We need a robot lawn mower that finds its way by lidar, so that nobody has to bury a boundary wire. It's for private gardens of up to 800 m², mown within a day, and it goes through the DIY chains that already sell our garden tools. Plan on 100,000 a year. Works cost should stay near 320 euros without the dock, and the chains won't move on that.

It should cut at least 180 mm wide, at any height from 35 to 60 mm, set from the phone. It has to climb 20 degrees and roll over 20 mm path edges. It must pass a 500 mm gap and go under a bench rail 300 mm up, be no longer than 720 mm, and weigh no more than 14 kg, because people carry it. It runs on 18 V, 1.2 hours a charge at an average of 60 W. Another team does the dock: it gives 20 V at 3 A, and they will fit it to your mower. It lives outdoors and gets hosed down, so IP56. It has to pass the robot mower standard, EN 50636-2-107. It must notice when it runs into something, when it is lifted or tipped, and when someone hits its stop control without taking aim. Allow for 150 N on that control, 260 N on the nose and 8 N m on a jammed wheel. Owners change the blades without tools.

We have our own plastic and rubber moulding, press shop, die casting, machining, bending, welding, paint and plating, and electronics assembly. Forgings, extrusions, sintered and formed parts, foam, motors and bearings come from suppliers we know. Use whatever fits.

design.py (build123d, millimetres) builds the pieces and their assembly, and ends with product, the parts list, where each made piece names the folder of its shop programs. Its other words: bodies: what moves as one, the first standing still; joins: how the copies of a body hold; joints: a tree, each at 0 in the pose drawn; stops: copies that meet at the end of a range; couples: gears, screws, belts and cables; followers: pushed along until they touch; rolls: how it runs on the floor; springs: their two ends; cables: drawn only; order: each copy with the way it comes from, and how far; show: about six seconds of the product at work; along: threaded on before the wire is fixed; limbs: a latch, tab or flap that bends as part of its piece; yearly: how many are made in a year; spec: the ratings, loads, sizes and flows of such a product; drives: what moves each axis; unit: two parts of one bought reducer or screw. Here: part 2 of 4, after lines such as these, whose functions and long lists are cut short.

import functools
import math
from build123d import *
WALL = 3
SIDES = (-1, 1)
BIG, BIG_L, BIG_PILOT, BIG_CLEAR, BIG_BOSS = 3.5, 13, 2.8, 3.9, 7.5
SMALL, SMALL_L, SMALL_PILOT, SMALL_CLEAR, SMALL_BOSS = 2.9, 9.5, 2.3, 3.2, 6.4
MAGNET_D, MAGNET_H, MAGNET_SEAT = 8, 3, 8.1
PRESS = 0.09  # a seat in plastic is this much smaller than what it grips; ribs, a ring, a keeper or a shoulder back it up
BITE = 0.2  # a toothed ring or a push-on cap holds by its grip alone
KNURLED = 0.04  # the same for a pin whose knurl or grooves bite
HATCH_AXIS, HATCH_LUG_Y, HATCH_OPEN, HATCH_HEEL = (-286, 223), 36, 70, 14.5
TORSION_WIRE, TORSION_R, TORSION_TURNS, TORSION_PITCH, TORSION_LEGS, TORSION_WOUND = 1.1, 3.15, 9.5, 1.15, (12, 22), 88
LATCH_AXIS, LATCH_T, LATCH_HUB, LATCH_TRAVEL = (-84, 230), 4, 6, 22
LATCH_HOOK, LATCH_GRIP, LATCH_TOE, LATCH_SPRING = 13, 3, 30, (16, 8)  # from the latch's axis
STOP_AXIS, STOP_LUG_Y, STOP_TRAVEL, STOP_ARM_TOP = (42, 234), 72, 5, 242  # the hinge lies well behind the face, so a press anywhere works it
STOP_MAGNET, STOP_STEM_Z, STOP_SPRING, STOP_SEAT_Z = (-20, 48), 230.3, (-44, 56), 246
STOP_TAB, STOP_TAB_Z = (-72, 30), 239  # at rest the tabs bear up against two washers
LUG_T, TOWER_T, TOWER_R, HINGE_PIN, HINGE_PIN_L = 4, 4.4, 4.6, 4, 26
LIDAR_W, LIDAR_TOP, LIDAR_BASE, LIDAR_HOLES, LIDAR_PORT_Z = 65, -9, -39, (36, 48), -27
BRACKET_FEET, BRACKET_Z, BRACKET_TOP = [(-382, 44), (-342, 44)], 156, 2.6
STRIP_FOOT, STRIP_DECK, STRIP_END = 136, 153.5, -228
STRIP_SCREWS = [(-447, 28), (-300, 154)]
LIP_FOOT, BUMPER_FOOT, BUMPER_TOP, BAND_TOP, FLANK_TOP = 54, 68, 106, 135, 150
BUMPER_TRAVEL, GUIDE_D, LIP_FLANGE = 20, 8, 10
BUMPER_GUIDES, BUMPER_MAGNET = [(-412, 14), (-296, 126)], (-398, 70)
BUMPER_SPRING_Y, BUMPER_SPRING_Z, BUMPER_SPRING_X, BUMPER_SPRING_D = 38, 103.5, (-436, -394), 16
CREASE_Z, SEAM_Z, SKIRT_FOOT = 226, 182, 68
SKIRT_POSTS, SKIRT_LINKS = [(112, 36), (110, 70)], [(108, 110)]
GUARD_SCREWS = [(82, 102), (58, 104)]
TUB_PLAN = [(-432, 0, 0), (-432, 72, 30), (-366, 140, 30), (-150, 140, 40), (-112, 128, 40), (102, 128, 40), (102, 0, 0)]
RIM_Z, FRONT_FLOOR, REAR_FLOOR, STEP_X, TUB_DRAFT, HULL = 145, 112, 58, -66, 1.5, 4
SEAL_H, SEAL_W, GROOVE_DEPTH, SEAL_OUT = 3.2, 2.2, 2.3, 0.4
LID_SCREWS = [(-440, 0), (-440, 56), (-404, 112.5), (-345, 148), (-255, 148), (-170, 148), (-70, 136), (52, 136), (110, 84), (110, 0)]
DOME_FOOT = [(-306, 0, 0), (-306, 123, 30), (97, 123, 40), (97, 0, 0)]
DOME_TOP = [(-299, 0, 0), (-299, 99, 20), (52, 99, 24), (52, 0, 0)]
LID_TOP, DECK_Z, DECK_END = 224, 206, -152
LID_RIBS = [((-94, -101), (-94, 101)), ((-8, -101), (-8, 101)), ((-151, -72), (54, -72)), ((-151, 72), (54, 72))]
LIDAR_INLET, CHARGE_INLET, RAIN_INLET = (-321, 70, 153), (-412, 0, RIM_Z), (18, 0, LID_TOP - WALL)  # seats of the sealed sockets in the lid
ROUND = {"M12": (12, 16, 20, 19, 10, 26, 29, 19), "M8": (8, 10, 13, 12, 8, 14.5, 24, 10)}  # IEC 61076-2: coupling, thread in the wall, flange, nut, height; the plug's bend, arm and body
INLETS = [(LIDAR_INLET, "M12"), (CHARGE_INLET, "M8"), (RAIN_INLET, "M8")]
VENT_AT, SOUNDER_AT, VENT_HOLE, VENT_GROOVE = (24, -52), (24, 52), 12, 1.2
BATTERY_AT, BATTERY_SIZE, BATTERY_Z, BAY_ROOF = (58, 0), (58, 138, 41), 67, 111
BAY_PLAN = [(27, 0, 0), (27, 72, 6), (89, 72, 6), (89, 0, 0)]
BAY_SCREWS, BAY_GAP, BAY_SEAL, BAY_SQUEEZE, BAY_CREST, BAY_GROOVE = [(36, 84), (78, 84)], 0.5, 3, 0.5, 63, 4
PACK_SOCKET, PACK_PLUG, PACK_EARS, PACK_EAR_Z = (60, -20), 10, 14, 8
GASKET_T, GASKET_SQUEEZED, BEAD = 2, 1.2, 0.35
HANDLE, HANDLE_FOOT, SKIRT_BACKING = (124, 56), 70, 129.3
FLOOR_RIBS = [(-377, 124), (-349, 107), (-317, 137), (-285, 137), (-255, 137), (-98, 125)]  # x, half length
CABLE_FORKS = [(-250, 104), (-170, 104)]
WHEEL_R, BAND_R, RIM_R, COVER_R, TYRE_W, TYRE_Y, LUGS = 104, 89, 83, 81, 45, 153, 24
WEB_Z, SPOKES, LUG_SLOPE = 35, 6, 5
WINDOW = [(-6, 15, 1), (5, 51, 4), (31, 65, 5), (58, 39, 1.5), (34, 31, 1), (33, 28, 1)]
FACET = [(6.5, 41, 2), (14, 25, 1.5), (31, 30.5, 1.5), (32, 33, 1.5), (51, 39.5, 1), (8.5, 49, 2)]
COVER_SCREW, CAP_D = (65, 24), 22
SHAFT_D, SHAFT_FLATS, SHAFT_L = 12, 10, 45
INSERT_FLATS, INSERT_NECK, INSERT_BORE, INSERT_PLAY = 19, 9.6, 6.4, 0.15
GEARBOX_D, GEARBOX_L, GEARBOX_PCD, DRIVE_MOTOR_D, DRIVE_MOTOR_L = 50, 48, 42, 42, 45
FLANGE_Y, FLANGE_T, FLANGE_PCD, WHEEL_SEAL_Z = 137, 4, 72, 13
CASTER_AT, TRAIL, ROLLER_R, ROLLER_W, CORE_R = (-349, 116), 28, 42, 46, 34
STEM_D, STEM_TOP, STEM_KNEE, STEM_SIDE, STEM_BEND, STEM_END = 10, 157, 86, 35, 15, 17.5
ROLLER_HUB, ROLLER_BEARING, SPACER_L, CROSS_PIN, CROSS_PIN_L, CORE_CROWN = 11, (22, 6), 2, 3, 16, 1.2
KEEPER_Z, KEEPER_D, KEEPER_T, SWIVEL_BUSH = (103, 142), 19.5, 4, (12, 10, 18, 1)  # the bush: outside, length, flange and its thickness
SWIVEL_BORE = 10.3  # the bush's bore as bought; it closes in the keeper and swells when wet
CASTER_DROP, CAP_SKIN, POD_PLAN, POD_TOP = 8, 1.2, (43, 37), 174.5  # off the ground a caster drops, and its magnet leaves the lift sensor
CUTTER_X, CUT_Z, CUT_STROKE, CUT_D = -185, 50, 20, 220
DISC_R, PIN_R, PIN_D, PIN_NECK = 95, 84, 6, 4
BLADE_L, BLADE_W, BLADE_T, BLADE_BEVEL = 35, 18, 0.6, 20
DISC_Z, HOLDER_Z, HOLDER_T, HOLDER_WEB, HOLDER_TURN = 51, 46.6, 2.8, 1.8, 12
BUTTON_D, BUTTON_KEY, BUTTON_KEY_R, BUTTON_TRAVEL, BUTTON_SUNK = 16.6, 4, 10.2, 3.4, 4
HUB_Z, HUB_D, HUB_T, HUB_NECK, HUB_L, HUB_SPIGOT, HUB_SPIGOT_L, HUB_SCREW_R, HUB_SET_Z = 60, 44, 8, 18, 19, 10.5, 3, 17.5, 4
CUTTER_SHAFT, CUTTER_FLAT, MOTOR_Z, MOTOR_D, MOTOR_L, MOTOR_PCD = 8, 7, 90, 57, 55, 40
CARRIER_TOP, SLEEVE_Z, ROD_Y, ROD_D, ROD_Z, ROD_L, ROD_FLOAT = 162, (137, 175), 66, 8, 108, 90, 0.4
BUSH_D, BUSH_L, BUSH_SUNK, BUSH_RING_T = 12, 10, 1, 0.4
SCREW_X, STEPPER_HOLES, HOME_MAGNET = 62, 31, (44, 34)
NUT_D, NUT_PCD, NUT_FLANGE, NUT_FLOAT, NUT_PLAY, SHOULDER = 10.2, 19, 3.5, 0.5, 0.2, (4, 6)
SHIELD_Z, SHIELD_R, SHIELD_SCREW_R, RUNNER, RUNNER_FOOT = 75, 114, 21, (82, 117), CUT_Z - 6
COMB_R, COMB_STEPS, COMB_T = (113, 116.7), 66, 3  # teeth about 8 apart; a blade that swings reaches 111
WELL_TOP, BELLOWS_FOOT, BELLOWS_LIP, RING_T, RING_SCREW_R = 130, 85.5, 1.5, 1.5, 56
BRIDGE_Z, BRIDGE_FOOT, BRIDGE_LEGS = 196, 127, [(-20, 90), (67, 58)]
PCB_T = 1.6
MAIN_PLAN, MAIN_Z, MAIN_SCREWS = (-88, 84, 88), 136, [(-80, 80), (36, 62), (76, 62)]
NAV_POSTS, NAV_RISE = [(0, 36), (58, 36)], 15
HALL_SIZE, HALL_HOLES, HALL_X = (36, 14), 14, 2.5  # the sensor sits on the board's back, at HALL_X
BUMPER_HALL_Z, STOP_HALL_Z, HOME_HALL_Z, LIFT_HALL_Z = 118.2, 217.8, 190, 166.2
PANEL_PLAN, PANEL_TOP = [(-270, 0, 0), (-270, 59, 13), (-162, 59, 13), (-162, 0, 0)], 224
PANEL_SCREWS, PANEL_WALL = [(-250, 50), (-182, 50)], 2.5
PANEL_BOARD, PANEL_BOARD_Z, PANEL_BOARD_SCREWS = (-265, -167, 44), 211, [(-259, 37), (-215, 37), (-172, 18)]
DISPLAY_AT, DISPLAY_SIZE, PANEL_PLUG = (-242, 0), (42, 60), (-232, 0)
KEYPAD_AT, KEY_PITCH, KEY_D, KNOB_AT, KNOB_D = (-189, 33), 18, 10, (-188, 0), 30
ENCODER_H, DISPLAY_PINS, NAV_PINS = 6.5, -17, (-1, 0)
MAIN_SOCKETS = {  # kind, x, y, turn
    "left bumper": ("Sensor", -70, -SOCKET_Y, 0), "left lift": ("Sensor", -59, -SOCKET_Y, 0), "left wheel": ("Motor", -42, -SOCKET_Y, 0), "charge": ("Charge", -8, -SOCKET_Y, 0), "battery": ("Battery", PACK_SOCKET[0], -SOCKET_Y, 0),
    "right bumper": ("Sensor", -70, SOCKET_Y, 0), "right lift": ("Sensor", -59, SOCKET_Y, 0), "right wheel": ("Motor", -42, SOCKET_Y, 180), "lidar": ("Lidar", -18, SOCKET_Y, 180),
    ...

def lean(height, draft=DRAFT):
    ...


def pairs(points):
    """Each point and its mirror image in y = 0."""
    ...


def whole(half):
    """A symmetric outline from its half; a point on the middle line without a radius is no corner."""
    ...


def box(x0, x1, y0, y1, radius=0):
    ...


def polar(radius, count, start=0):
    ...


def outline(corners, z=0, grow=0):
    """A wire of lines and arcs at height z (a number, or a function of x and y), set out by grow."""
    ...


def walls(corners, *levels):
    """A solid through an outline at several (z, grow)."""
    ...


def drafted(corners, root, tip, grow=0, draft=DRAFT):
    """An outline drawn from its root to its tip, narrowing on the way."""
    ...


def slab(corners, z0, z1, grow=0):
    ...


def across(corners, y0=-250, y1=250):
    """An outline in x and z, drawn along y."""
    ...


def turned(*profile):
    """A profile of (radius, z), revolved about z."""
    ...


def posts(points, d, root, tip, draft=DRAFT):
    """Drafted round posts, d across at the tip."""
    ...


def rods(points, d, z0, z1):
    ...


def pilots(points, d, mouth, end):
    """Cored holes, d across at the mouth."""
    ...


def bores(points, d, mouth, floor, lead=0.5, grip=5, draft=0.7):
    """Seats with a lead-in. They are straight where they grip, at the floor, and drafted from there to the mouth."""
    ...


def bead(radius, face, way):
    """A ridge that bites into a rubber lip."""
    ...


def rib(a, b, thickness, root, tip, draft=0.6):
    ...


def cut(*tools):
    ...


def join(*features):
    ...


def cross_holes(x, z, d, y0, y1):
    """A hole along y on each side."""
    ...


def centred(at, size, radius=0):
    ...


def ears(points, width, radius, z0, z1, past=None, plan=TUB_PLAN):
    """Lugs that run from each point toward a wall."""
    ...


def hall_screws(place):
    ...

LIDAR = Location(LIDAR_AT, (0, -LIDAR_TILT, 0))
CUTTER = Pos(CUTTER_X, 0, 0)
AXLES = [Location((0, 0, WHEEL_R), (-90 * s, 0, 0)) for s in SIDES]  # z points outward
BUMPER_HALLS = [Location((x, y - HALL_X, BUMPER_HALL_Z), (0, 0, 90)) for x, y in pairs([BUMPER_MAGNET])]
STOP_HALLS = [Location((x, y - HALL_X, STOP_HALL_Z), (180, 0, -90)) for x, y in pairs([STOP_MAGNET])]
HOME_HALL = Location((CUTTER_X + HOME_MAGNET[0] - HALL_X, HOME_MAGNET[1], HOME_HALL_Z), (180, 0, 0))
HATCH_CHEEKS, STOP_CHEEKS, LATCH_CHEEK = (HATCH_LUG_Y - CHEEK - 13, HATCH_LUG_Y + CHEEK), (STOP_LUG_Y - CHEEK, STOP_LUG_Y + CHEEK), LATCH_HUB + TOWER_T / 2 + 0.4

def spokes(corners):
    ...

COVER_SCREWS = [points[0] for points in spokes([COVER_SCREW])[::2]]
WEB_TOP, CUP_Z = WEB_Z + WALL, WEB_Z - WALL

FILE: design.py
HUB_FOOT, HUB_FLOOR = 5, FLANGE_Y + SHAFT_L - TYRE_Y


INSERT_PLAN = [(x, y, 1.5) for x, y in polar(INSERT_FLATS / math.sqrt(3), 6, 50)]


def shaft_room(z0, z1):
    r, half = (SHAFT_D + INSERT_PLAY) / 2, (SHAFT_FLATS + INSERT_PLAY) / 2
    return rods([(0, 0)], 2 * r, z0, z1)[0] & slab(box(-half, half, -SHAFT_D, SHAFT_D), z0, z1)


def insert_body():
    return slab(INSERT_PLAN, HUB_FOOT, CUP_Z).fuse(*rods([(0, 0)], INSERT_NECK, CUP_Z, WEB_Z))


@functools.cache
def make_wheel_insert():
    """It takes the shaft's flats and gives the torque to the wheel by its hexagon. The wheel's screw clamps it, and no plastic, to the shaft's end."""
    with BuildPart() as insert:
        join(insert_body())
        cut(shaft_room(HUB_FOOT, HUB_FLOOR), rods([(0, 0)], INSERT_BORE, HUB_FLOOR, WEB_Z))
    return insert.part


@functools.cache
def make_wheel():
    with BuildPart() as wheel:
        join(turned((RIM_R - 0.5, 0), (RIM_R, WEB_TOP), (8, WEB_TOP), (7.9, WEB_Z), (RIM_R - 3.3, WEB_Z, 1.5), (RIM_R - 2.8, 0)), drafted(INSERT_PLAN, WEB_Z, HUB_FOOT, grow=3.3))
        join(turned((38.4, WEB_Z + 1), (38.8, 13), (40.8, 13), (41.2, WEB_Z + 1)), [rib(a, b, 2.4, WEB_Z + 1, 13) for a, b in zip(polar(12, SPOKES, 50) + polar(40, SPOKES, 0), polar(RIM_R - 2, SPOKES, 50) + polar(RIM_R - 2, SPOKES, 0))], posts(COVER_SCREWS, 11.6, WEB_Z + 1, CUP_Z - WALL))
        join([walls(facet, (WEB_TOP - 0.5, 0.4), (WEB_TOP + 1.4, -0.4)) for facet in spokes(FACET)])
        for k in range(5):  # fine ribs at the outer end of each window
            a, b = (9 + 4.2 * k, 51.5 + 2.3 * k), (53.5 - 3.6 * k, 41.4 + 3.7 * k)
            join([rib(p, q, 1.5, WEB_TOP - 0.5, WEB_TOP + 1.6, 6) for p, q in spokes([a, b])])
        cut(insert_body(), posts(COVER_SCREWS, SMALL_BOSS + 0.5, WEB_TOP + 2, CUP_Z), rods(COVER_SCREWS, SMALL_CLEAR, CUP_Z - WALL, CUP_Z))
    return wheel.part


@functools.cache
def make_tyre():
    middle = TYRE_W / 2
    lug = [(BAND_R - 2, -4.5, 0), (WHEEL_R, -2.3, 0.8), (WHEEL_R, 2.3, 0.8), (BAND_R - 2, 4.5, 0)]
    with BuildPart() as tyre:
        join(turned((RIM_R - 0.5, 0), (BAND_R - 0.4, 0), (BAND_R, middle), (BAND_R - 0.4, TYRE_W), (COVER_R + 0.1, TYRE_W), (COVER_R, WEB_TOP), (RIM_R, WEB_TOP)))
        join([drafted(lug, middle, end + (k % 2) * math.copysign(5, middle - end), draft=0.8).rotate(Axis.Z, (k + row / 2) * 360 / LUGS) for row, end in enumerate((TYRE_W, 0)) for k in range(LUGS)])
        cut([turned((BAND_R, end - way), (BAND_R, end), (WHEEL_R + 1, end + way * LUG_SLOPE), (WHEEL_R + 1, end - way)) for end, way in ((0, 1), (TYRE_W, -1))])
    return tyre.part


CAP_Z, CAP_HOLE, CAP_GRIP, CAP_TONGUE = TYRE_W + 1.5, 18, 5, 6


@functools.cache
def make_wheel_cover():
    r = COVER_R - 0.3
    with BuildPart() as cover:
        join(turned((r, WEB_TOP), (r - 0.2, TYRE_W - 0.3), (CAP_D / 2 + 0.3, CAP_Z + 1.5), (CAP_D / 2 + 0.2, CAP_Z), (CAP_HOLE / 2 + 0.06, CAP_Z), (CAP_HOLE / 2, CAP_Z - CAP_GRIP), (CAP_D / 2, CAP_Z - CAP_GRIP), (CAP_D / 2 + 0.1, CAP_Z - 2), (CAP_D / 2 + 2, CAP_Z - 2), (r - 2.6, TYRE_W - 3.3), (r - 2.4, WEB_TOP)))
        cut([walls(window, (WEB_TOP + 1, -0.4), (CAP_Z + 3, 0.8)) for window in spokes(WINDOW)])
        join(posts(COVER_SCREWS, SMALL_BOSS, TYRE_W - 2, CUP_Z))
        cut(pilots(COVER_SCREWS, SMALL_PILOT, CUP_Z, TYRE_W - 3))
    return cover.part


@functools.cache
def make_hub_cap():
    r, ledge, end, half = CAP_HOLE / 2, -CAP_GRIP - 0.05, -CAP_GRIP - 1.8, CAP_TONGUE / 2
    with BuildPart() as cap:
        join(turned((0, 0), (r - 1.3, 0), (r - 1.2, end), (r - 0.15, end), (r - 0.05, 0), (CAP_D / 2, 0), (CAP_D / 2 - 0.3, 1.8, 0.6), (0, 2)))
        join(turned((r - 0.5, end), (r - 0.15, end), (r + 0.45, ledge - 0.3), (r + 0.45, ledge), (r - 0.5, ledge)) & slab(box(-half, half, -CAP_D, CAP_D), end, 0))
        cut([drafted(box(s * (half - 0.2), s * (half + 1.2), -CAP_D, CAP_D), end, 0) for s in SIDES])  # slits free two tongues
    return cap.part


# Casters: the roller's z points to the stem's side

@functools.cache
def make_roller():
    half, (d, width) = ROLLER_W / 2, ROLLER_BEARING
    with BuildPart() as roller:
        join(turned((CORE_R, -half), (CORE_R + CORE_CROWN, 0), (CORE_R, half), (CORE_R - 2, half), (CORE_R - 2.8, 2.5 - half, 1), (14.3, 2.5 - half, 1), (13.6, ROLLER_HUB), (10.2, ROLLER_HUB), (9.6, -ROLLER_HUB),
                    (d / 2 + 0.4, -ROLLER_HUB), (d / 2 + 0.7, -half)))
        join([rib(a, b, 2, 1.5 - half, ROLLER_HUB - 1) for a, b in zip(polar(12.5, 6), polar(CORE_R - 1.5, 6))])
        cut([bores([(0, 0)], d - PRESS, s * ROLLER_HUB, s * (ROLLER_HUB - width), grip=2.8, draft=1.5)[0] for s in SIDES])  # 6900 bearings
    return roller.part


@functools.cache
def make_tread():
    half, edge = ROLLER_W / 2, CORE_R + 1.8
    with BuildPart() as tread:
        with BuildSketch(Plane.XZ):
            with BuildLine():
                ThreePointArc((edge, -half), (ROLLER_R, 0), (edge, half))
                Polyline((edge, half), (CORE_R, half), (CORE_R + CORE_CROWN, 0), (CORE_R, -half), (edge, -half))
            make_face()
        revolve(axis=Axis.Z)
        cut([across([(ROLLER_R - 1.1, s * 4, 0), (ROLLER_R - 2.6, s * 12, 0), (edge + 0.6, s * 21, 0), (ROLLER_R + 1, s * 21, 0), (ROLLER_R + 1, s * 4, 0)], -0.8, 0.8).rotate(Axis.Z, 18 * k + 4.5 * s) for s in SIDES for k in range(20)])
    return tread.part


STEM_PATH = [(0, 0, STEM_TOP), (0, 0, STEM_KNEE), (0, STEM_SIDE, STEM_KNEE), (TRAIL, STEM_SIDE, ROLLER_R), (TRAIL, -STEM_END, ROLLER_R)]
# Cross pins, both where the stem is hardly bent: the drop's stop over the upper bush, and the roller's stop
DROP_PIN_Z = KEEPER_Z[1] + SWIVEL_BUSH[3] + CASTER_DROP + CROSS_PIN / 2
STEM_PINS = [Location((0, 0, DROP_PIN_Z), (90, 0, 0)),
             Location((TRAIL, ROLLER_HUB + SPACER_L + CROSS_PIN / 2 + 0.2, ROLLER_R), (0, 90 - math.degrees(math.atan2(TRAIL, STEM_KNEE - ROLLER_R)), 0))]
TOWER_ROOF = STEM_TOP + MAGNET_H + CAP_SKIN


@functools.cache
def make_caster_stem():
    with BuildPart() as stem:
        with BuildLine():
            FilletPolyline(*STEM_PATH, radius=STEM_BEND)
        with BuildSketch(Plane.XY.offset(STEM_TOP)):
            Circle(STEM_D / 2)
        sweep()
        chamfer([e for e in stem.edges().filter_by(GeomType.CIRCLE) if min((e.arc_center - Vector(p)).length for p in (STEM_PATH[0], STEM_PATH[-1])) < 0.1], 0.5)
        with Locations(*STEM_PINS):
            Cylinder(CROSS_PIN / 2, 2 * STEM_D, mode=Mode.SUBTRACT)
    return stem.part


@functools.cache
def make_stem_cap():
    """It holds the lift magnet on the stem's end, and carries the nose against the tower's roof."""
    foot = DROP_PIN_Z - CROSS_PIN / 2 + 0.3
    with BuildPart() as cap:
        join(turned((0, foot), (7, foot), (6.8, TOWER_ROOF - 1, 1), (3, TOWER_ROOF), (0, TOWER_ROOF)))
        cut(bores([(0, 0)], STEM_D - BITE, foot, STEM_TOP), rods([(0, 0)], MAGNET_SEAT, STEM_TOP, STEM_TOP + MAGNET_H))
        cut(drafted(centred((0, 0), (CROSS_PIN + 0.4, 20)), foot, DROP_PIN_Z + CROSS_PIN / 2 + 0.2))
    return cap.part


def swivel_cone(z0, z1, play=0):
    """The keeper's outside, which beds in the tower over its whole length."""
    return turned((0, z0), *((KEEPER_D / 2 + play - lean(z - FRONT_FLOOR, 0.8), z) for z in (z0, z1)), (0, z1))


@functools.cache
def make_caster_keeper():
    """A sleeve for the swivel's two bushes. It goes into the tower from below, with the stem in it."""
    (foot, top), (d, length, _, flange), under = KEEPER_Z, SWIVEL_BUSH, FRONT_FLOOR - KEEPER_T
    with BuildPart() as keeper:
        join(swivel_cone(FRONT_FLOOR, top), drafted(centred((0, 0), (2 * HALL_HOLES + 11, KEEPER_D + 3), 9), FRONT_FLOOR, under), posts([(0, 0)], 18, under, foot))
        cut(bores([(0, 0)], d - PRESS, foot, foot + length - flange + 0.3), bores([(0, 0)], d - PRESS, top, top - length + flange - 0.3), posts([(0, 0)], d - 1.4, foot, top, 0.8))
        cut(rods([(s * HALL_HOLES, 0) for s in SIDES], BIG_CLEAR, under, FRONT_FLOOR))
    return keeper.part


# Chassis

def tub_wall(z, inset=0):
    return z, -lean(RIM_Z - GROOVE_DEPTH - z, TUB_DRAFT) - inset


def on_cutter(points):
    return [(CUTTER_X + x, y) for x, y in points]


FLANGE_SCREWS = polar(FLANGE_PCD / 2, 4, 45)
RING_SCREWS = polar(RING_SCREW_R, 4, 45)
ROD_PLACES = pairs([(0, ROD_Y)])
KEEPER_SCREWS = [(x + s * HALL_HOLES, y) for x, y in pairs([CASTER_AT]) for s in SIDES]  # the same posts carry the lift sensors
PACK_SCREWS = [(PACK_SOCKET[0] + s * PACK_EARS, PACK_SOCKET[1]) for s in SIDES]


def rod_seats(z0, z1):
    """Blind seats of the guide rods. The right rod floats sideways, so that the two cannot bind."""
    r = ROD_D / 2 + 0.05
    return [*rods(ROD_PLACES[:1], 2 * r, z0, z1), slab(box(-r, r, ROD_Y - r - ROD_FLOAT, ROD_Y + r + ROD_FLOAT, ROD_D / 2), z0, z1)]


@functools.cache
def make_tub():
    plan, flange = whole(TUB_PLAN), RIM_Z - GROOVE_DEPTH
    front, rear, roof = FRONT_FLOOR + HULL, REAR_FLOOR + HULL, BAY_ROOF + WALL
    casters, well, guides = pairs([CASTER_AT]), [(CUTTER_X, 0)], pairs(BUMPER_GUIDES)
    halls = [p for place in BUMPER_HALLS for p in hall_screws(place)]
    board_front, board_rear = pairs(MAIN_SCREWS[:1]), pairs(MAIN_SCREWS[1:])
    legs, under = on_cutter(pairs(BRIDGE_LEGS)), pairs(BAY_SCREWS + GUARD_SCREWS)
    with BuildPart() as tub:
        join(walls(plan, tub_wall(REAR_FLOOR), tub_wall(flange)).cut(drafted(box(-460, STEP_X, -170, 170), FRONT_FLOOR, 50, draft=-TUB_DRAFT)), slab(plan, flange - WALL, RIM_Z, 4))
        join(ears(pairs(LID_SCREWS), 9, 4.2, flange - WALL, flange), posts(pairs(LID_SCREWS), BIG_BOSS, RIM_Z, RIM_Z - 14))
        join(slab(box(98, HANDLE[0] + 2.2, -HANDLE[1] - 2.2, HANDLE[1] + 2.2), flange - WALL, flange))  # the handle: a pocket behind the rear wall, open below
        join([rib(a, b, 2.6, flange - WALL, HANDLE_FOOT) for a, b in (pairs([HANDLE]), *(((98, y), (x + 1, y)) for x, y in pairs([HANDLE])))])
        join([rib((x, y), (SKIRT_BACKING, y), 2.6, flange - WALL, FRONT_FLOOR) for x, y in pairs([HANDLE])])  # a knock on the skirt goes into these
        cut(walls(plan, tub_wall(rear, HULL), tub_wall(RIM_Z + 1, HULL)).cut(drafted(box(-460, STEP_X + HULL, -170, 170), front, 50, draft=-TUB_DRAFT)))
        cut(slab(plan, flange, RIM_Z, SEAL_OUT + 2).cut(slab(plan, flange, RIM_Z, SEAL_OUT - 2)))  # seal groove
        # battery bay, bellows well, caster towers and ribs
        join(drafted(whole(BAY_PLAN), rear - 1, roof, grow=WALL), posts(well, 106, front - 1, WELL_TOP), posts(casters, KEEPER_D + 4.6, front - 1, TOWER_ROOF + WALL), posts(KEEPER_SCREWS, SMALL_BOSS, front - 1, LIFT_HALL_Z))
        for x, y in casters:  # webs tie each tower to both walls and to the floor
            join(rib((x, y), (x, math.copysign(TUB_PLAN[2][1] - 2.5, y)), 2.6, front - 1, RIM_Z - 4), rib((x, y), (x - 37, y), 2.6, front - 1, RIM_Z - 4), rib((x, y), (FLOOR_RIBS[2][0], y), 2.6, front - 1, front + 14))
        join([rib((x, -y), (x, y), 2.6, front - 1, front + 7) for x, y in FLOOR_RIBS], [rib((FLOOR_RIBS[0][0], y), (x, y), 2.6, front - 1, front + 7) for x, y in pairs([(-236, 0), (-255, 50), (-255, 92)])])
        join([rib((x, y), (STEP_X + 2, y), 2.6, front - 1, front + 7) for x, y in pairs([(-134, 0), (-98, 40), (-255, 104)])], [rib((x, y), (x + 8, y), 2.6, front - 1, front + 22) for x, y in pairs(CABLE_FORKS)])
        join([rib((STEP_X + 1, y), (26, y), 2.6, rear - 1, rear + 12) for y in range(-90, 91, 30)], [rib((x, -124), (x, 124), 2.6, rear - 1, rear + 12) for x in (-42, 0)])
        cut(drafted(whole(BAY_PLAN), REAR_FLOOR - 1, BAY_ROOF), posts(well, 100, FRONT_FLOOR - 1, WELL_TOP - WALL), rods(well, 78, FRONT_FLOOR, WELL_TOP), rods([PACK_SOCKET], PACK_PLUG + 1, BAY_ROOF, roof))
        cut(walls(whole(BAY_PLAN), (REAR_FLOOR - 0.1, 0.6), (REAR_FLOOR + 0.7, -0.1)))  # lead-in for the cover's seal
        cut([swivel_cone(FRONT_FLOOR, TOWER_ROOF, 0.08).moved(Pos(x, y)) for x, y in casters])  # the towers are blind, so the casters let no water in
        join(bead(42.5, WELL_TOP, 1).moved(CUTTER))
        # bosses inside
        join(posts(halls, SMALL_BOSS, front - 1, BUMPER_HALL_Z), posts(board_front, SMALL_BOSS, front - 1, MAIN_Z), posts(board_rear, SMALL_BOSS, roof - 1, MAIN_Z), posts(legs, BIG_BOSS, front - 1, BRIDGE_FOOT))
        join(posts(on_cutter(RING_SCREWS), SMALL_BOSS + 0.6, front - 1, WELL_TOP + BELLOWS_LIP), posts(on_cutter(ROD_PLACES), 16, front - 1, SLEEVE_Z[0] - CUT_STROKE), posts(under, BIG_BOSS, rear - 1, rear + 11))
        join(posts(PACK_SCREWS, SMALL_BOSS, roof - 1, roof + PACK_EAR_Z))
        join(posts(halls, SMALL_BOSS, FRONT_FLOOR + 1, BUMPER_HALL_Z - 10.6), posts(on_cutter(ROD_PLACES), 13.5, FRONT_FLOOR + 1, ROD_Z - WALL))  # their blind ends, under the floor
        cut(pilots(KEEPER_SCREWS, BIG_PILOT, FRONT_FLOOR, RIM_Z), pilots(KEEPER_SCREWS, SMALL_PILOT, LIFT_HALL_Z, RIM_Z + 2.5), rods(PACK_SCREWS, SMALL_PILOT, roof, roof + PACK_EAR_Z))
        cut(rods(halls, SMALL_PILOT, BUMPER_HALL_Z - 8.6, BUMPER_HALL_Z), rods(board_front + board_rear, SMALL_PILOT, MAIN_Z - 9, MAIN_Z), posts(board_front, 3, FRONT_FLOOR, MAIN_Z - 11), posts(board_rear, 3, BAY_ROOF, MAIN_Z - 11))
        cut(pilots(legs, BIG_PILOT, BRIDGE_FOOT, front), pilots(on_cutter(RING_SCREWS), SMALL_PILOT, WELL_TOP + BELLOWS_LIP, front), [seat.moved(CUTTER) for seat in rod_seats(ROD_Z, WELL_TOP)])
        cut(pilots(under, BIG_PILOT, REAR_FLOOR, rear + 9), rods(pairs(LID_SCREWS), BIG_PILOT, RIM_Z - 14, RIM_Z))
        # underneath: guides and spring lugs of the bumper, guard walls beside the disc
        shelf = BUMPER_TOP - WALL - 0.2
        join(posts(guides, GUIDE_D - 0.2, FRONT_FLOOR + 1, shelf), posts(guides, BIG_BOSS, front - 1, front + 4))
        join([rib((x - u, y - v), (x + u, y + v), 2.6, FRONT_FLOOR + 1, BUMPER_TOP + 0.3) for x, y in guides for u, v in ((0, 11), (10, 0))])
        for y in (-BUMPER_SPRING_Y, BUMPER_SPRING_Y):  # the lug's tapered tip finds its way behind the spring
            x, tip = BUMPER_SPRING_X[1], BUMPER_SPRING_Z - 7
            join(walls(box(x, x + 3.8, y - 7, y + 7), (FRONT_FLOOR + 1, 0.05), (tip + 2.5, -0.1), (tip, -1.3)), rib((x + 2, y), (FLOOR_RIBS[0][0], y), 2.6, FRONT_FLOOR + 1, tip + 3))
        join([rib((-258, s * (RUNNER[1] + 6)), (STEP_X + 3, s * (RUNNER[1] + 6)), 3, FRONT_FLOOR + 1, REAR_FLOOR + 4) for s in SIDES])
        cut(pilots(guides, BIG_PILOT, shelf, front + 2))
        for axle in AXLES:  # seats of the drives
            join([p.moved(axle) for p in posts([(0, 0)], 59, 125.5, FLANGE_Y) + posts(FLANGE_SCREWS, BIG_BOSS, 125.5, FLANGE_Y)])
            cut([p.moved(axle) for p in posts([(0, 0)], GEARBOX_D + 0.3, FLANGE_Y, 120, 0.6) + rods(FLANGE_SCREWS, BIG_PILOT, FLANGE_Y - 10.5, FLANGE_Y)])
    return tub.part


@functools.cache
def make_lid_seal():
    """Of a soft compound, 40 Shore A, so that it follows the lid between the screws."""
    plan, foot = whole(TUB_PLAN), RIM_Z - GROOVE_DEPTH
    def lips(s):
        return walls(plan, *((z, SEAL_OUT + s * w / 2) for z, w in ((foot, SEAL_W + 0.6), (foot + SEAL_H / 2, SEAL_W + 0.4), (foot + SEAL_H, SEAL_W - 1.4))))
    with BuildPart() as seal:
        join(lips(1))
        cut(lips(-1))
    return seal.part


def dome(inset=0):
    foot, top = RIM_Z + WALL, LID_TOP - inset
    lofted = Solid.make_loft([outline(whole(DOME_FOOT), foot - 1 - 2 * inset / HULL, -inset * 0.9), outline(whole(DOME_TOP), top, -inset * 0.9)], ruled=True)
    return lofted.cut(drafted(box(-340, DECK_END + inset, -150, 150), DECK_Z - inset, LID_TOP + 1, draft=-2))


def cheeks(axis, ys, foot, front=9, rear=9):
    x, z = axis
    side = [(x - front, foot - 1, 0), (x + rear, foot - 1, 0), (x + TOWER_R, z + TOWER_R, 3), (x - TOWER_R, z + TOWER_R, 3)]
    return [rib((x - 15, s * y), (x + 15, s * y), TOWER_T - 0.2, foot - 1, z + TOWER_R + 1, 0.55) & across(side) for y in ys for s in SIDES]

HINGES = [(HATCH_AXIS, HATCH_CHEEKS), (STOP_AXIS, STOP_CHEEKS), (LATCH_AXIS, (-LATCH_CHEEK, LATCH_CHEEK))]
LATCH_SPRING_AT = (LATCH_AXIS[0] + LATCH_SPRING[0], 0)


@functools.cache
def make_lid():
    top, inside = RIM_Z + WALL, LID_TOP - HULL
    halls = [p for place in STOP_HALLS for p in hall_screws(place)]
    strip, skirt, bracket = pairs(STRIP_SCREWS), pairs(SKIRT_POSTS), pairs(BRACKET_FEET)
    pods = [centred(at, POD_PLAN, 6) for at in pairs([(CASTER_AT[0], CASTER_AT[1] - 4.5)])]  # over the casters' towers and their sensors
    with BuildPart() as lid:
        join(slab(whole(TUB_PLAN), RIM_Z, top, 5), ears(pairs(LID_SCREWS) + skirt, 10, 4.7, RIM_Z, top), ears(strip, 26, 1.5, RIM_Z, top, past=5), dome())
        join([rib((60, y), (x, y), 2.4, top - 1, SEAM_Z - WALL - 2) for x, y in skirt])  # gussets of the skirt's posts
        join([rib((x, -y), (x, y), 2.2, top - 1, top + 3) for x, y in ((-400, 95), (-362, 92))])
        join([drafted(pod, top - 1, POD_TOP + WALL, grow=WALL) for pod in pods], posts([LIDAR_INLET], 28, top - 1, LIDAR_INLET[2] + WALL))
        cut(dome(HULL), [drafted(pod, RIM_Z, POD_TOP) for pod in pods], posts([LIDAR_INLET], 22, RIM_Z, LIDAR_INLET[2]))
        join([rib(a, b, 2.6, inside + 1, inside - 7) & dome(1) for a, b in LID_RIBS])
        join(posts(strip, BIG_BOSS, RIM_Z + 1, RIM_Z - 6), posts(strip, BIG_BOSS, top - 1, STRIP_DECK - WALL), posts(skirt, BIG_BOSS, top - 1, SEAM_Z - WALL), posts(bracket, SMALL_BOSS, top - 1, BRACKET_Z))
        join(posts(halls, SMALL_BOSS, inside + 1, STOP_HALL_Z), posts(halls, SMALL_BOSS, LID_TOP - 1, STOP_HALL_Z + 10.6), posts(pairs([STOP_TAB]), BIG_BOSS, LID_TOP - 1, STOP_TAB_Z))
        join(posts(pairs([STOP_SPRING]), 6.6, LID_TOP - 1, LID_TOP + 4), posts([LATCH_SPRING_AT], 4.6, LID_TOP - 1, LID_TOP + 3))  # pegs of the springs
        join(cheeks(HATCH_AXIS, HATCH_CHEEKS, DECK_Z, front=5.5, rear=12), cheeks(STOP_AXIS, STOP_CHEEKS, LID_TOP, rear=7), cheeks(LATCH_AXIS, [LATCH_CHEEK], LID_TOP))
        (x, z), slope = HATCH_AXIS, math.tan(math.radians(90 - HATCH_OPEN))
        buttress = [(x - slope * (z - DECK_Z + 1), DECK_Z - 1, 0), (x + 11, DECK_Z - 1, 0), (x + 2, z - 7.2, 0), (x - slope * 7.2, z - 7.2, 0)]  # the heel of the open hatch lies flat against its front
        for s in SIDES:
            join(rib((x - 15, s * (HATCH_LUG_Y + 0.5)), (x + 15, s * (HATCH_LUG_Y + 0.5)), LUG_T + 0.8, DECK_Z - 1, z) & across(buttress))
            join(rib((x + TORSION_LEGS[0] - 2, s * HATCH_CHEEKS[0]), (x + TORSION_LEGS[0] - 2, s * (HATCH_LUG_Y - 1)), 2.4, DECK_Z - 1, z - TORSION_R - TORSION_WIRE / 2))  # under the spring's leg
            cut(rib((x - 6, s * (HATCH_LUG_Y + 2.3)), (x + 10, s * (HATCH_LUG_Y + 2.3)), 3.4, DECK_Z - HULL, z) & across([(x - 5, DECK_Z - HULL, 0), (x + 9.5, DECK_Z - HULL, 0), (x + 1, z - 9.8, 0), (x - 0.8, z - 9.8, 0)]))  # cores out buttress and cheek
        cut([hole for axis, (inner, outer) in HINGES for hole in cross_holes(*axis, HINGE_PIN - KNURLED, max(inner - 4, 0), outer + 4)])
        cut(rods(pairs(LID_SCREWS), BIG_CLEAR, RIM_Z, top), rods(strip, BIG_PILOT, RIM_Z - 6, STRIP_DECK), rods(bracket, SMALL_PILOT, top - 0.5, BRACKET_Z), rods(halls, SMALL_PILOT, STOP_HALL_Z, STOP_HALL_Z + 8.6))
        cut(pilots(skirt, BIG_PILOT, SEAM_Z - WALL, SEAM_Z - WALL - 12), posts(skirt, 3.4, RIM_Z, SEAM_Z - WALL - 14))
        cut(pilots(pairs([STOP_TAB]), BIG_PILOT, STOP_TAB_Z, LID_TOP), posts(pairs([STOP_SPRING]), 3, inside, LID_TOP + 2))
        cut([hole for at, size in INLETS for hole in rods([at], ROUND[size][1] + 0.2, at[2], at[2] + WALL)], rods([VENT_AT, SOUNDER_AT], VENT_HOLE, inside, LID_TOP), rods([RAIN_INLET, VENT_AT, SOUNDER_AT], 17, inside, LID_TOP - WALL))
        cut(rods(pairs(PANEL_SCREWS), SMALL_CLEAR, DECK_Z - HULL, DECK_Z), rods(pairs(PANEL_SCREWS), 7, DECK_Z - HULL, DECK_Z - WALL), posts([PANEL_PLUG], 28, DECK_Z - HULL, DECK_Z))
    return lid.part


COVER_PLAN = box(21, 95, -92, 92, 8)
PANEL_GASKET = [box(x0 - out, x1 + out, -y - out, y + out, r + out) for (x0, y, r), (x1, _, _) in [PANEL_PLAN[1:3]] for out in (1, -4)]


GROOVE_FLOOR = BAY_SQUEEZE - BAY_SEAL


@functools.cache
def make_battery_cover():
    """A deep ribbed spigot carries the seal in its groove, and the pack."""
    under, plan, low, high = REAR_FLOOR - WALL, whole(BAY_PLAN), BAY_CREST - BAY_GROOVE / 2, BAY_CREST + BAY_GROOVE / 2
    with BuildPart() as cover:
        join(slab(COVER_PLAN, under, REAR_FLOOR), slab(plan, REAR_FLOOR, low, -BAY_GAP), slab(plan, low, high, GROOVE_FLOOR), walls(plan, (high, -BAY_GAP), (high + 0.6, -BAY_GAP), (BATTERY_Z, -BAY_GAP - 0.8)))
        cut(drafted(plan, BATTERY_Z, REAR_FLOOR, grow=GROOVE_FLOOR - 1.8))
        join([rib((30.5, y), (85.5, y), 2, REAR_FLOOR - 1, BATTERY_Z) for y in (-42, -14, 14, 42)], [rib((x, -68.5), (x, 68.5), 2, REAR_FLOOR - 1, BATTERY_Z) for x in (48, 68)])
        cut(rods(pairs(BAY_SCREWS), BIG_CLEAR, under, REAR_FLOOR))
    return cover.part


@functools.cache
def make_battery_gasket():
    """Its crest is squeezed by a fifth between the cover's groove and the bay's wall, 4 above the lead-in."""
    plan, half = whole(BAY_PLAN), BAY_SEAL / 2
    with BuildPart() as gasket:
        join(walls(plan, (BAY_CREST - half, -0.7), (BAY_CREST, BAY_SQUEEZE), (BAY_CREST + half, -0.7)))
        cut(slab(plan, REAR_FLOOR, BATTERY_Z, GROOVE_FLOOR))
    return gasket.part


@functools.cache
def make_panel_gasket():
    """Closed-cell EPDM sponge, which follows the panel's wall between the screws."""
    with BuildPart() as gasket:
        with BuildSketch():
            add(Face(outline(PANEL_GASKET[0]), [outline(PANEL_GASKET[1])]))
        extrude(amount=GASKET_T)
    return gasket.part


BATTERY_PAD, BATTERY_PAD_T, BATTERY_PAD_Y = (44, 24), 4, 42


@functools.cache
def make_battery_pad():
    with BuildPart() as pad:
        with BuildSketch():
            RectangleRounded(*BATTERY_PAD, 3)
        extrude(amount=BATTERY_PAD_T)
    return pad.part


@functools.cache
def make_drive_flange():
    """On z = 0 lies the gearbox's face."""
    half = FLANGE_PCD / 2 / math.sqrt(2) + 6
    with BuildPart() as flange:
        join(drafted(box(-half, half, -half, half, 6), 0, FLANGE_T), turned((0, 1), (17, 1), (16.8, 13), (14.4, 15), (14.2, 20.3), (0, 20.3)))
        cut(bores([(0, 0)], 28 - PRESS, 0, 11), turned((0, 10), (12.5, 10), (12.5, 11.5), (9, 11.7), (9, 14), (0, 14)), bores([(0, 0)], 22 - PRESS, 20.3, WHEEL_SEAL_Z, 1))  # 6001 bearing from inside, lip seal from outside
        cut(turned((26, 0), (28.8, 0), (28.8, 1.5), (26, 1.5)), rods(FLANGE_SCREWS, BIG_CLEAR, 0, FLANGE_T), rods(polar(GEARBOX_PCD / 2, 4), 4.3, 0, FLANGE_T))  # groove of the O-ring
    return flange.part


# Cutter and height unit, about the cutter's axis

BLADE_PINS = polar(PIN_R, 3)
HUB_SCREWS = polar(HUB_SCREW_R, 3, 60)
MOTOR_SCREWS, SHIELD_SCREWS = polar(MOTOR_PCD / 2, 4, 45), polar(SHIELD_SCREW_R, 4)
NUT_SCREWS, NUT_Z = [(SCREW_X, s * NUT_PCD / 2) for s in SIDES], CARRIER_TOP + NUT_PLAY  # the carrier hangs on two shoulder screws, so the nut finds its own place on the screw
STEPPER_SCREWS = [(SCREW_X + a * STEPPER_HOLES / 2, b * STEPPER_HOLES / 2) for a in SIDES for b in SIDES]
PIN_TOP, DISC_RIM, BUTTON_LIP, SHIELD_FOOT = DISC_Z + 7, DISC_Z + 7, DISC_Z + 1.5, SHIELD_Z - 8
BLADE_TIP = round(math.sqrt((CUT_D / 2) ** 2 - (BLADE_W / 2) ** 2) - PIN_R, 1)
BLADE_PLAN, BLADE_HOLE, HUB_BREAK = box(round(BLADE_TIP - BLADE_L, 1), BLADE_TIP, -BLADE_W / 2, BLADE_W / 2, 0.5), PIN_D + 0.3, 0.5


def keyways(z0, z1):
    """The hole for the release button and its three keys."""
    half = BUTTON_KEY / 2 + 0.1
    return rods([(0, 0)], BUTTON_D + 0.4, z0, z1) + [slab(box(0, BUTTON_KEY_R + 0.25, -half, half), z0, z1).rotate(Axis.Z, 120 * k) for k in range(3)]


@functools.cache
def make_carrier():
    floor, plate = MOTOR_Z - WALL, CARRIER_TOP - WALL
    foot, top = SLEEVE_Z
    with BuildPart() as carrier:
        join(turned((0, floor - 7.5), (13.8, floor - 7.5), (14, floor), (33, floor), (34.2, CARRIER_TOP), (0, CARRIER_TOP)))
        join(slab(whole([(-42, 0, 0), (-42, 16, 20), (-10, ROD_Y + 11, 10), (10, ROD_Y + 11, 10), (SCREW_X + 14, 14, 10), (SCREW_X + 14, 0, 0)]), plate, CARRIER_TOP))
        join(posts(ROD_PLACES, 17.4, plate, foot), posts(ROD_PLACES, 17.4, CARRIER_TOP, top), posts(NUT_SCREWS, 9.4, plate + 1, NUT_Z - SHOULDER[1]), posts(SHIELD_SCREWS, SMALL_BOSS, floor + 1, SHIELD_Z + WALL), rods([HOME_MAGNET], 11.5, plate - 1, CARRIER_TOP + 1))
        join([rib((0, s * 32.5), (0, s * (ROD_Y - 7)), 2.2, CARRIER_TOP - 1, CARRIER_TOP + 7) for s in SIDES], [rib((14, s * 30), (SCREW_X + 8, s * 14), 2.2, CARRIER_TOP - 1, CARRIER_TOP + 6) for s in SIDES])
        cut(bores([(0, 0)], 22 - PRESS, floor - 7.5, floor, 1), turned((0, floor), (9, floor), (9, floor + 1), (11.05, floor + 1), (11.05, MOTOR_Z), (30, MOTOR_Z), (31.4, top), (0, top)))
        join(bead(29.5, floor, -1))
        cut(bores(ROD_PLACES, BUSH_D - PRESS, foot, foot + BUSH_SUNK + BUSH_L), bores(ROD_PLACES, BUSH_D - PRESS, top, top - BUSH_SUNK - BUSH_L), posts(ROD_PLACES, 10, foot, top, 0.6))
        cut(rods([(SCREW_X, 0)], NUT_D + 2 * NUT_FLOAT, plate - 7, CARRIER_TOP), rods(NUT_SCREWS, SHOULDER[0] + 2 * NUT_FLOAT, plate - 6, CARRIER_TOP), rods(MOTOR_SCREWS, 4.3, floor, MOTOR_Z), rods(SHIELD_SCREWS, SMALL_PILOT, SHIELD_Z, floor + 0.5))
        cut(rods([HOME_MAGNET], MAGNET_SEAT, CARRIER_TOP + 1 - MAGNET_H, CARRIER_TOP + 1))
    return carrier.part


@functools.cache
def make_shield():
    z, skirt = SHIELD_Z, SHIELD_Z - 6
    with BuildPart() as shield:
        join(turned((HUB_NECK / 2 + 1, z), (34, z, 6), (60, skirt, 20), (SHIELD_R - 2.6, skirt), (SHIELD_R - 2.5, SHIELD_FOOT), (SHIELD_R, SHIELD_FOOT), (SHIELD_R - 0.2, skirt + 2.6, 2), (60.4, skirt + 2.6, 20), (34.4, z + WALL), (31, z + WALL), (30.8, BELLOWS_FOOT), (28.2, BELLOWS_FOOT), (28, z + WALL), (HUB_NECK / 2 + 1, z + WALL)))
        x, y = RUNNER  # a runner on each side follows the height, and reaches below the blades
        join(slab(box(-x, x, -y - 1.6, y + 1.6, 1), skirt, skirt + 2.6).cut(*rods([(0, 0)], 2 * SHIELD_R - 6, skirt, z)))
        join([rib((-x, s * y), (x, s * y), 2.4, skirt + 1, RUNNER_FOOT - 1) & across([(1 - x, z, 0), (1.5 - x, RUNNER_FOOT, 18), (x - 1.5, RUNNER_FOOT, 18), (x - 1, z, 0)]) for s in SIDES])
        # a comb under a rim keeps hands and feet from the blades, in front and behind; the runners close the sides
        join(turned((SHIELD_R - 3.5, skirt), (y, skirt), (y, skirt + 2.6), (SHIELD_R - 3.5, skirt + 2.6)))
        near, far = (polar(r, COMB_STEPS, 180 / COMB_STEPS) for r in COMB_R)
        join([rib(a, b, COMB_T, skirt + 1, RUNNER_FOOT) for a, b in zip(near, far) if abs(b[0]) > 40])
        cut(rods(SHIELD_SCREWS, SMALL_CLEAR, z, z + WALL))
    return shield.part


BELLOWS_FOLDS, BELLOWS_R = 4, (37.5, 46)


def bellows_folds(out):
    first, last = BELLOWS_FOOT + 3, WELL_TOP - WALL - 1.5
    return [(BELLOWS_R[k % 2] + out, first + (last - first) * k / (2 * BELLOWS_FOLDS)) for k in range(2 * BELLOWS_FOLDS + 1)]


@functools.cache
def make_bellows():
    inner, outer = BELLOWS_R
    inside, outside = bellows_folds(-1.3), bellows_folds(1.3)
    with BuildPart() as bellows:
        join(turned((26, BELLOWS_FOOT), (inner + 1.3, BELLOWS_FOOT), *outside, (inner + 1.3, WELL_TOP), (outer, WELL_TOP), (outer, WELL_TOP + BELLOWS_LIP), (inner - 1.3, WELL_TOP + BELLOWS_LIP), *inside[::-1], (inner - 1.3, BELLOWS_FOOT + BELLOWS_LIP), (26, BELLOWS_FOOT + BELLOWS_LIP)))
    return bellows.part


RING_PLAN, RING_BORE = box(-45, 45, -45, 45, 4), 74


@functools.cache
def make_bellows_ring():
    with BuildPart() as ring:
        with BuildSketch():
            add(Face(outline(RING_PLAN)))
            Circle(RING_BORE / 2, mode=Mode.SUBTRACT)
            with Locations(*RING_SCREWS):
                Circle(SMALL_CLEAR / 2, mode=Mode.SUBTRACT)
        extrude(amount=RING_T)
    return ring.part


@functools.cache
def make_bridge():
    top, legs = BRIDGE_Z + WALL, pairs(BRIDGE_LEGS)
    plan = whole([(-32, 0, 0), (-32, 101, 10), (-13, 100, 10), (80, 66, 11), (86, 20, 20), (86, 0, 0)])
    halls = [(x - CUTTER_X, y) for x, y in hall_screws(HOME_HALL)]
    with BuildPart() as bridge:
        join(drafted(plan, top, BRIDGE_Z - 4))
        cut(drafted(plan, BRIDGE_Z - 5, BRIDGE_Z, grow=-2.2))
        join(posts(legs, 14, top, BRIDGE_FOOT), posts(ROD_PLACES, 16, BRIDGE_Z + 1, SLEEVE_Z[1] + CUT_STROKE), posts(ROD_PLACES, 13, top - 1, top + 1.5), posts(halls, SMALL_BOSS, BRIDGE_Z + 1, HOME_HALL_Z))
        cut(posts(legs, 9, top, BRIDGE_FOOT + WALL), rods(legs, BIG_CLEAR, BRIDGE_FOOT, top), rod_seats(BRIDGE_Z - 5, ROD_Z + ROD_L + 0.3), rods(halls, SMALL_PILOT, HOME_HALL_Z, top))
        cut(rods([(SCREW_X, 0)], 22.2, BRIDGE_Z, top), rods(STEPPER_SCREWS, 3.4, BRIDGE_Z, top), rods([(0, 0)], 44, BRIDGE_Z, top))
    return bridge.part


@functools.cache
def make_hub():
    with BuildPart() as hub:
        with BuildSketch(Plane.XZ):
            Polygon((0, -HUB_SPIGOT_L), (HUB_SPIGOT / 2, -HUB_SPIGOT_L), (HUB_SPIGOT / 2, 0), (HUB_D / 2, 0), (HUB_D / 2, HUB_T), (HUB_NECK / 2, HUB_T), (HUB_NECK / 2, HUB_L), (0, HUB_L), align=None)
        revolve(axis=Axis.Z)
        chamfer([e for e in hub.edges().filter_by(GeomType.CIRCLE) if e.radius > HUB_D / 2 - 1 or not 0 <= round(e.arc_center.Z) <= HUB_T], HUB_BREAK)
        with Locations((0, 0, HUB_L)):
            CounterSinkHole(CUTTER_SHAFT / 2, CUTTER_SHAFT / 2 + HUB_BREAK, counter_sink_angle=90)
        with Locations(*HUB_SCREWS):
            Hole(2)  # M4
        with Locations(Location((HUB_D / 2, 0, HUB_SET_Z), (0, 90, 0))):
            Hole(2, HUB_D / 2)  # M4 for the set screw
    return hub.part


@functools.cache
def make_disc():
    z, seat = DISC_Z, HUB_Z - WALL
    with BuildPart() as disc:
        join(turned((0, z), (12.6, z), (12.8, seat), (28, seat, 6), (52, z, 20), (DISC_R, z, 2), (DISC_R + 0.2, DISC_RIM), (DISC_R - 2, DISC_RIM), (DISC_R - 2.2, z + WALL), (52.4, z + WALL, 20), (28.4, HUB_Z), (24.2, HUB_Z), (24.1, HUB_Z + 2), (HUB_D / 2 + 0.15, HUB_Z + 2), (HUB_D / 2 + 0.1, HUB_Z), (10.8, HUB_Z), (10.7, BUTTON_LIP), (0, BUTTON_LIP)))
        join(posts(BLADE_PINS, 12, z + 1, PIN_TOP))
        cut(keyways(z, BUTTON_LIP), rods(BLADE_PINS, PIN_D - KNURLED, z, PIN_TOP), rods(HUB_SCREWS, 4.3, seat, HUB_Z))
    return disc.part


@functools.cache
def make_blade():
    with BuildPart() as blade:
        with BuildSketch():
            add(Face(outline(BLADE_PLAN)))
            Circle(BLADE_HOLE / 2, mode=Mode.SUBTRACT)
        extrude(amount=BLADE_T)
        run = BLADE_T / math.tan(math.radians(BLADE_BEVEL))
        with BuildSketch(Plane.YZ):  # both long edges cut
            for s in SIDES:
                Polygon(*[(s * BLADE_W / 2, 0), (s * BLADE_W / 2, BLADE_T), (s * (BLADE_W / 2 - run), BLADE_T)][::s], align=None)
        extrude(amount=BLADE_L, both=True, mode=Mode.SUBTRACT)
    return blade.part


PIN_HEAD, PIN_HEAD_T, PIN_FOOT, PIN_GROOVE = 10, 1.8, HOLDER_Z - 1.6, (HOLDER_Z, HOLDER_Z + HOLDER_WEB + 0.2)


@functools.cache
def make_blade_pin():
    """Its head bears on z = 0. It is knurled under the head; the blade swings on the full diameter, above the groove."""
    foot, low, high = (z - PIN_TOP for z in (PIN_FOOT, *PIN_GROOVE))
    with BuildPart() as pin:
        join(turned((0, foot), (PIN_D / 2 - 0.3, foot), (PIN_D / 2, foot + 0.3), (PIN_D / 2, low), (PIN_NECK / 2, low), (PIN_NECK / 2, high), (PIN_D / 2, high), (PIN_D / 2, 0), (PIN_HEAD / 2, 0, 0.3), (PIN_HEAD / 2, PIN_HEAD_T, 0.5), (0, PIN_HEAD_T)))
    return pin.part


@functools.cache
def make_holder():
    """It hangs in the pins' grooves. With the button pressed it turns, past a detent in each slot, until the keyholes let it drop. A collar keeps the ground off the button."""
    ways, play = [Edge.make_circle(PIN_R, start_angle=120 * k, end_angle=120 * k + HOLDER_TURN) for k in range(3)], 0.6
    with BuildPart() as holder:
        with BuildSketch(Plane.XY.offset(HOLDER_Z)):
            Circle(30)
            with PolarLocations(DISC_R / 2, 3, HOLDER_TURN / 2):
                RectangleRounded(DISC_R - 2, 36, 6)
            with PolarLocations(PIN_R, 3, HOLDER_TURN):  # keyholes
                Circle((PIN_D + play) / 2, mode=Mode.SUBTRACT)
            for way in ways:
                SlotArc(way, PIN_NECK + play, mode=Mode.SUBTRACT)
            with PolarLocations(PIN_R - PIN_NECK / 2 - 1.65, 3, 3.2):  # detents, each on a bridge that a slit frees
                Circle(2)
            for k in range(3):
                SlotArc(Edge.make_circle(PIN_R - 4.9, start_angle=120 * k - 4, end_angle=120 * k + HOLDER_TURN), 1.4, mode=Mode.SUBTRACT)
            with Locations(*HUB_SCREWS):  # the driver passes here
                Circle(4.5, mode=Mode.SUBTRACT)
        extrude(amount=HOLDER_T)
        with BuildSketch(Plane.XY.offset(HOLDER_Z + HOLDER_WEB)):  # room for the pins' shoulders
            for way in ways:
                SlotArc(way, PIN_D + 2 * play)
        extrude(amount=HOLDER_T, mode=Mode.SUBTRACT)
        join(turned((BUTTON_D / 2 + 0.2, HOLDER_Z), (BUTTON_D / 2 + 0.8, HOLDER_Z - BUTTON_SUNK), (11.5, HOLDER_Z - BUTTON_SUNK, 1), (12.5, HOLDER_Z)))
        cut(keyways(HOLDER_Z, HOLDER_Z + HOLDER_T))
    return holder.part


BUTTON_FOOT, BUTTON_FLOOR = HOLDER_Z + 0.2, HOLDER_Z + 1.8


@functools.cache
def make_release_button():
    with BuildPart() as button:
        join(posts([(0, 0)], BUTTON_D, BUTTON_LIP, BUTTON_FOOT, 0.6), [rib((0, 0), end, BUTTON_KEY, BUTTON_LIP, BUTTON_FOOT) for end in polar(BUTTON_KEY_R, 3)])
        join(rods([(0, 0)], 21, BUTTON_LIP, BUTTON_LIP + 1.5), posts([(0, 0)], 16.4, BUTTON_LIP + 1, HUB_Z - BUTTON_TRAVEL))
        cut(posts([(0, 0)], 13.6, HUB_Z, BUTTON_FLOOR))
    return button.part


# Lidar bracket, panel and boards

LIDAR_SCREWS = [(a * LIDAR_HOLES[0] / 2, b * LIDAR_HOLES[1] / 2) for a in SIDES for b in SIDES]


def lidar_bracket_casting():
    x = (LIDAR * Pos(0, 0, LIDAR_BASE)).position.X
    plan = box(x - 31, x + 33, -34, 34, 5)
    def over(depth):
        return slab(box(-80, 80, -80, 80), LIDAR_BASE - depth, 40).moved(LIDAR)
    with BuildPart() as bracket:
        join(drafted(plan, BRACKET_Z, 200, draft=2).cut(over(0)), [drafted(box(fx - 6, fx + 6, math.copysign(28, fy), fy + math.copysign(5, fy), 4), BRACKET_Z, BRACKET_Z + WALL, draft=3) for fx, fy in pairs(BRACKET_FEET)])
        cut(drafted(plan, BRACKET_Z - 1, 200, grow=-2.5, draft=2.5).cut(over(BRACKET_TOP)))
    return bracket.part


@functools.cache
def make_lidar_bracket():
    with BuildPart() as bracket:
        join(lidar_bracket_casting())
        cut(rods(pairs(BRACKET_FEET), SMALL_CLEAR, BRACKET_Z, BRACKET_Z + WALL), [hole.moved(LIDAR) for hole in rods(LIDAR_SCREWS, 3.4, LIDAR_BASE - 3, LIDAR_BASE)])
    return bracket.part


PANEL_FOOT, PANEL_INSIDE, PANEL_BOARD_TOP = DECK_Z + GASKET_SQUEEZED, PANEL_TOP - PANEL_WALL, PANEL_BOARD_Z + PCB_T
KNOB_FOOT, ENCODER_Z = PANEL_TOP + 1, PANEL_BOARD_TOP + ENCODER_H
KEYS = [(KEYPAD_AT[0] + s * KEY_PITCH / 2, y) for _, y in pairs([KEYPAD_AT]) for s in SIDES]
DISPLAY_GLASS = (DISPLAY_SIZE[0] - 7, DISPLAY_SIZE[1] - 7)


@functools.cache
def make_panel():
    plan, board = whole(PANEL_PLAN), pairs(PANEL_BOARD_SCREWS)
    with BuildPart() as panel:
        join(walls(plan, (PANEL_FOOT, 0), (PANEL_TOP - 1.2, -0.4), (PANEL_TOP, -1.6)))
        cut(drafted(plan, PANEL_FOOT, PANEL_INSIDE, grow=-PANEL_WALL, draft=1.5))
        join(posts(pairs(PANEL_SCREWS), SMALL_BOSS, PANEL_INSIDE + 1, DECK_Z), posts(board, SMALL_BOSS, PANEL_INSIDE + 1, PANEL_BOARD_TOP), posts([KNOB_AT], 11.5, PANEL_INSIDE + 1, ENCODER_Z + GASKET_SQUEEZED))
        cut(pilots(pairs(PANEL_SCREWS), SMALL_PILOT, DECK_Z, PANEL_INSIDE), pilots(board, SMALL_PILOT, PANEL_BOARD_TOP, PANEL_INSIDE))
        cut(slab(centred(DISPLAY_AT, DISPLAY_GLASS, 2), PANEL_INSIDE, PANEL_TOP, 0.2), rods(KEYS, KEY_D + 1, PANEL_INSIDE, PANEL_TOP), rods([KNOB_AT], 7.2, ENCODER_Z, PANEL_TOP))
    return panel.part


@functools.cache
def make_keypad():
    """It stands on the board, at z = 0."""
    top, plan, keys = PANEL_INSIDE - PANEL_BOARD_TOP, centred((0, 0), (2 * KEY_PITCH + 2, 18), 4), [(s * KEY_PITCH / 2, 0) for s in SIDES]
    with BuildPart() as keypad:
        join(drafted(plan, 0, top), posts(keys, KEY_D, top - 1, top + 4))
        cut(drafted(plan, 0, top - 1, grow=-1.8))
        join(posts(keys, 4, top, 5.2))  # plungers over the 5 mm switches
        join(walls(plan, (top - 0.2, -0.3), (top + BEAD, -0.7)).cut(walls(plan, (top - 0.2, -1.7), (top + BEAD, -1.3))))  # a bead seals against the panel
    return keypad.part


@functools.cache
def make_knob():
    r, end = KNOB_D / 2, ENCODER_Z + 15 - KNOB_FOOT
    with BuildPart() as knob:
        join(turned((r, 0), (r - 0.3, end + 2, 1.5), (0, end + 2), (0, 2.5), (4.8, 2.5), (5, end), (r - 2.3, end), (r - 2, 0)))
        cut(bores([(0, 0)], 6 - PRESS, 2.5, end), posts(polar(r + 0.3, 24), 2, end + 3, -1, 1.5))
        join(slab(box(1.5, 3.6, -3, 3), 3, end))  # the shaft's flat
    return knob.part


def board(plan, holes, *cutouts):
    with BuildPart() as pcb:
        extrude(Face(outline(plan)), PCB_T, dir=(0, 0, 1))
        with Locations(*holes):
            Hole(SMALL_CLEAR / 2)
        if cutouts:
            cut(*cutouts)
    return pcb.part


@functools.cache
def make_main_board():
    x0, x1, y = MAIN_PLAN
    pins = [(MAIN_SOCKETS[name][1] + 3.96 * (k - (ways - 1) / 2), MAIN_SOCKETS[name][2]) for name, ways in (("battery", 5), ("charge", 2)) for k in range(ways)]  # JST VH
    return board(box(x0, x1, -y, y), pairs(MAIN_SCREWS + NAV_POSTS), *rods(pins, 1.7, 0, PCB_T))


@functools.cache
def make_panel_board():
    x0, x1, y = PANEL_BOARD
    tabs = [slab(centred(at, (2.8, 1.5), 0.7), 0, PCB_T) for at in pairs([(KNOB_AT[0] + 0.25, 5.6)])]  # EC11 encoder
    return board(box(x0, x1, -y, y), pairs(PANEL_BOARD_SCREWS), *tabs)


@functools.cache
def make_hall_board():
    return board(centred((0, 0), HALL_SIZE), [(s * HALL_HOLES, 0) for s in SIDES])



def revolved(*profile):
    with BuildPart() as part:
        join(turned(*profile))
    return part.part


def make_sleeve(bore, outside, length):
    with BuildPart() as sleeve:
        with BuildSketch():
            Circle(outside / 2)
            Circle(bore / 2, mode=Mode.SUBTRACT)
        extrude(amount=length)
    return sleeve.part


def make_pin(d, length, lead=0.3):
    return revolved((0, 0), (d / 2 - lead, 0), (d / 2, lead), (d / 2, length - lead), (d / 2 - lead, length), (0, length))


def make_pan_screw(d, length, head, height, point):
    with BuildPart() as screw:
        join(turned((0, -length), (d / 2 - point / 2, -length), (d / 2, point - length), (d / 2, 0), (head / 2, 0), (head / 2, height * 0.55), (head / 3, height), (0, height)))
        with Locations((0, 0, height)):
            Box(d, d / 5, height, mode=Mode.SUBTRACT)
            Box(d / 5, d, height, mode=Mode.SUBTRACT)
    return screw.part


def make_socket_screw(d, length, head, height, key, crown=0.3):
    with BuildPart() as screw:
        join(turned((0, -length), (d * 0.4, -length), (d / 2, d / 10 - length), (d / 2, 0), (head / 2, 0), (head / 2, height - crown), (head / 2 - crown, height), (0, height)))
        with BuildSketch(Plane.XY.offset(height)):
            RegularPolygon(key / 2, 6, major_radius=False)
        extrude(amount=-height * 0.6, mode=Mode.SUBTRACT)
    return screw.part


def make_set_screw(d, length):
    with BuildPart() as screw:
        join(turned((0, -length), (d * 0.39, -length), (d / 2, 0.5 - length), (d / 2, 0), (0, 0)))
        with BuildSketch():
            RegularPolygon(d / 4, 6, major_radius=False)
        extrude(amount=-2.3, mode=Mode.SUBTRACT)
    return screw.part


def make_flanged_bush():
    d, length, flange, t = SWIVEL_BUSH
    return revolved((SWIVEL_BORE / 2, t), (flange / 2, t), (flange / 2, 0), (d / 2, 0), (d / 2, t - length + 0.8), (d / 2 - 0.4, t - length), (SWIVEL_BORE / 2, t - length))


def make_axle_cap():
    """Its rim lies on z = 0; the toothed washer inside grips the axle."""
    teeth, room = (STEM_D - BITE) / 2, STEM_D / 2 + 1
    return revolved((room, 0), (9.75, 0), (9.75, 7.4, 4), (0, 7.4), (0, 6), (room, 6), (room, 1.4), (teeth, 2.5), (teeth, 2.1), (room, 1))
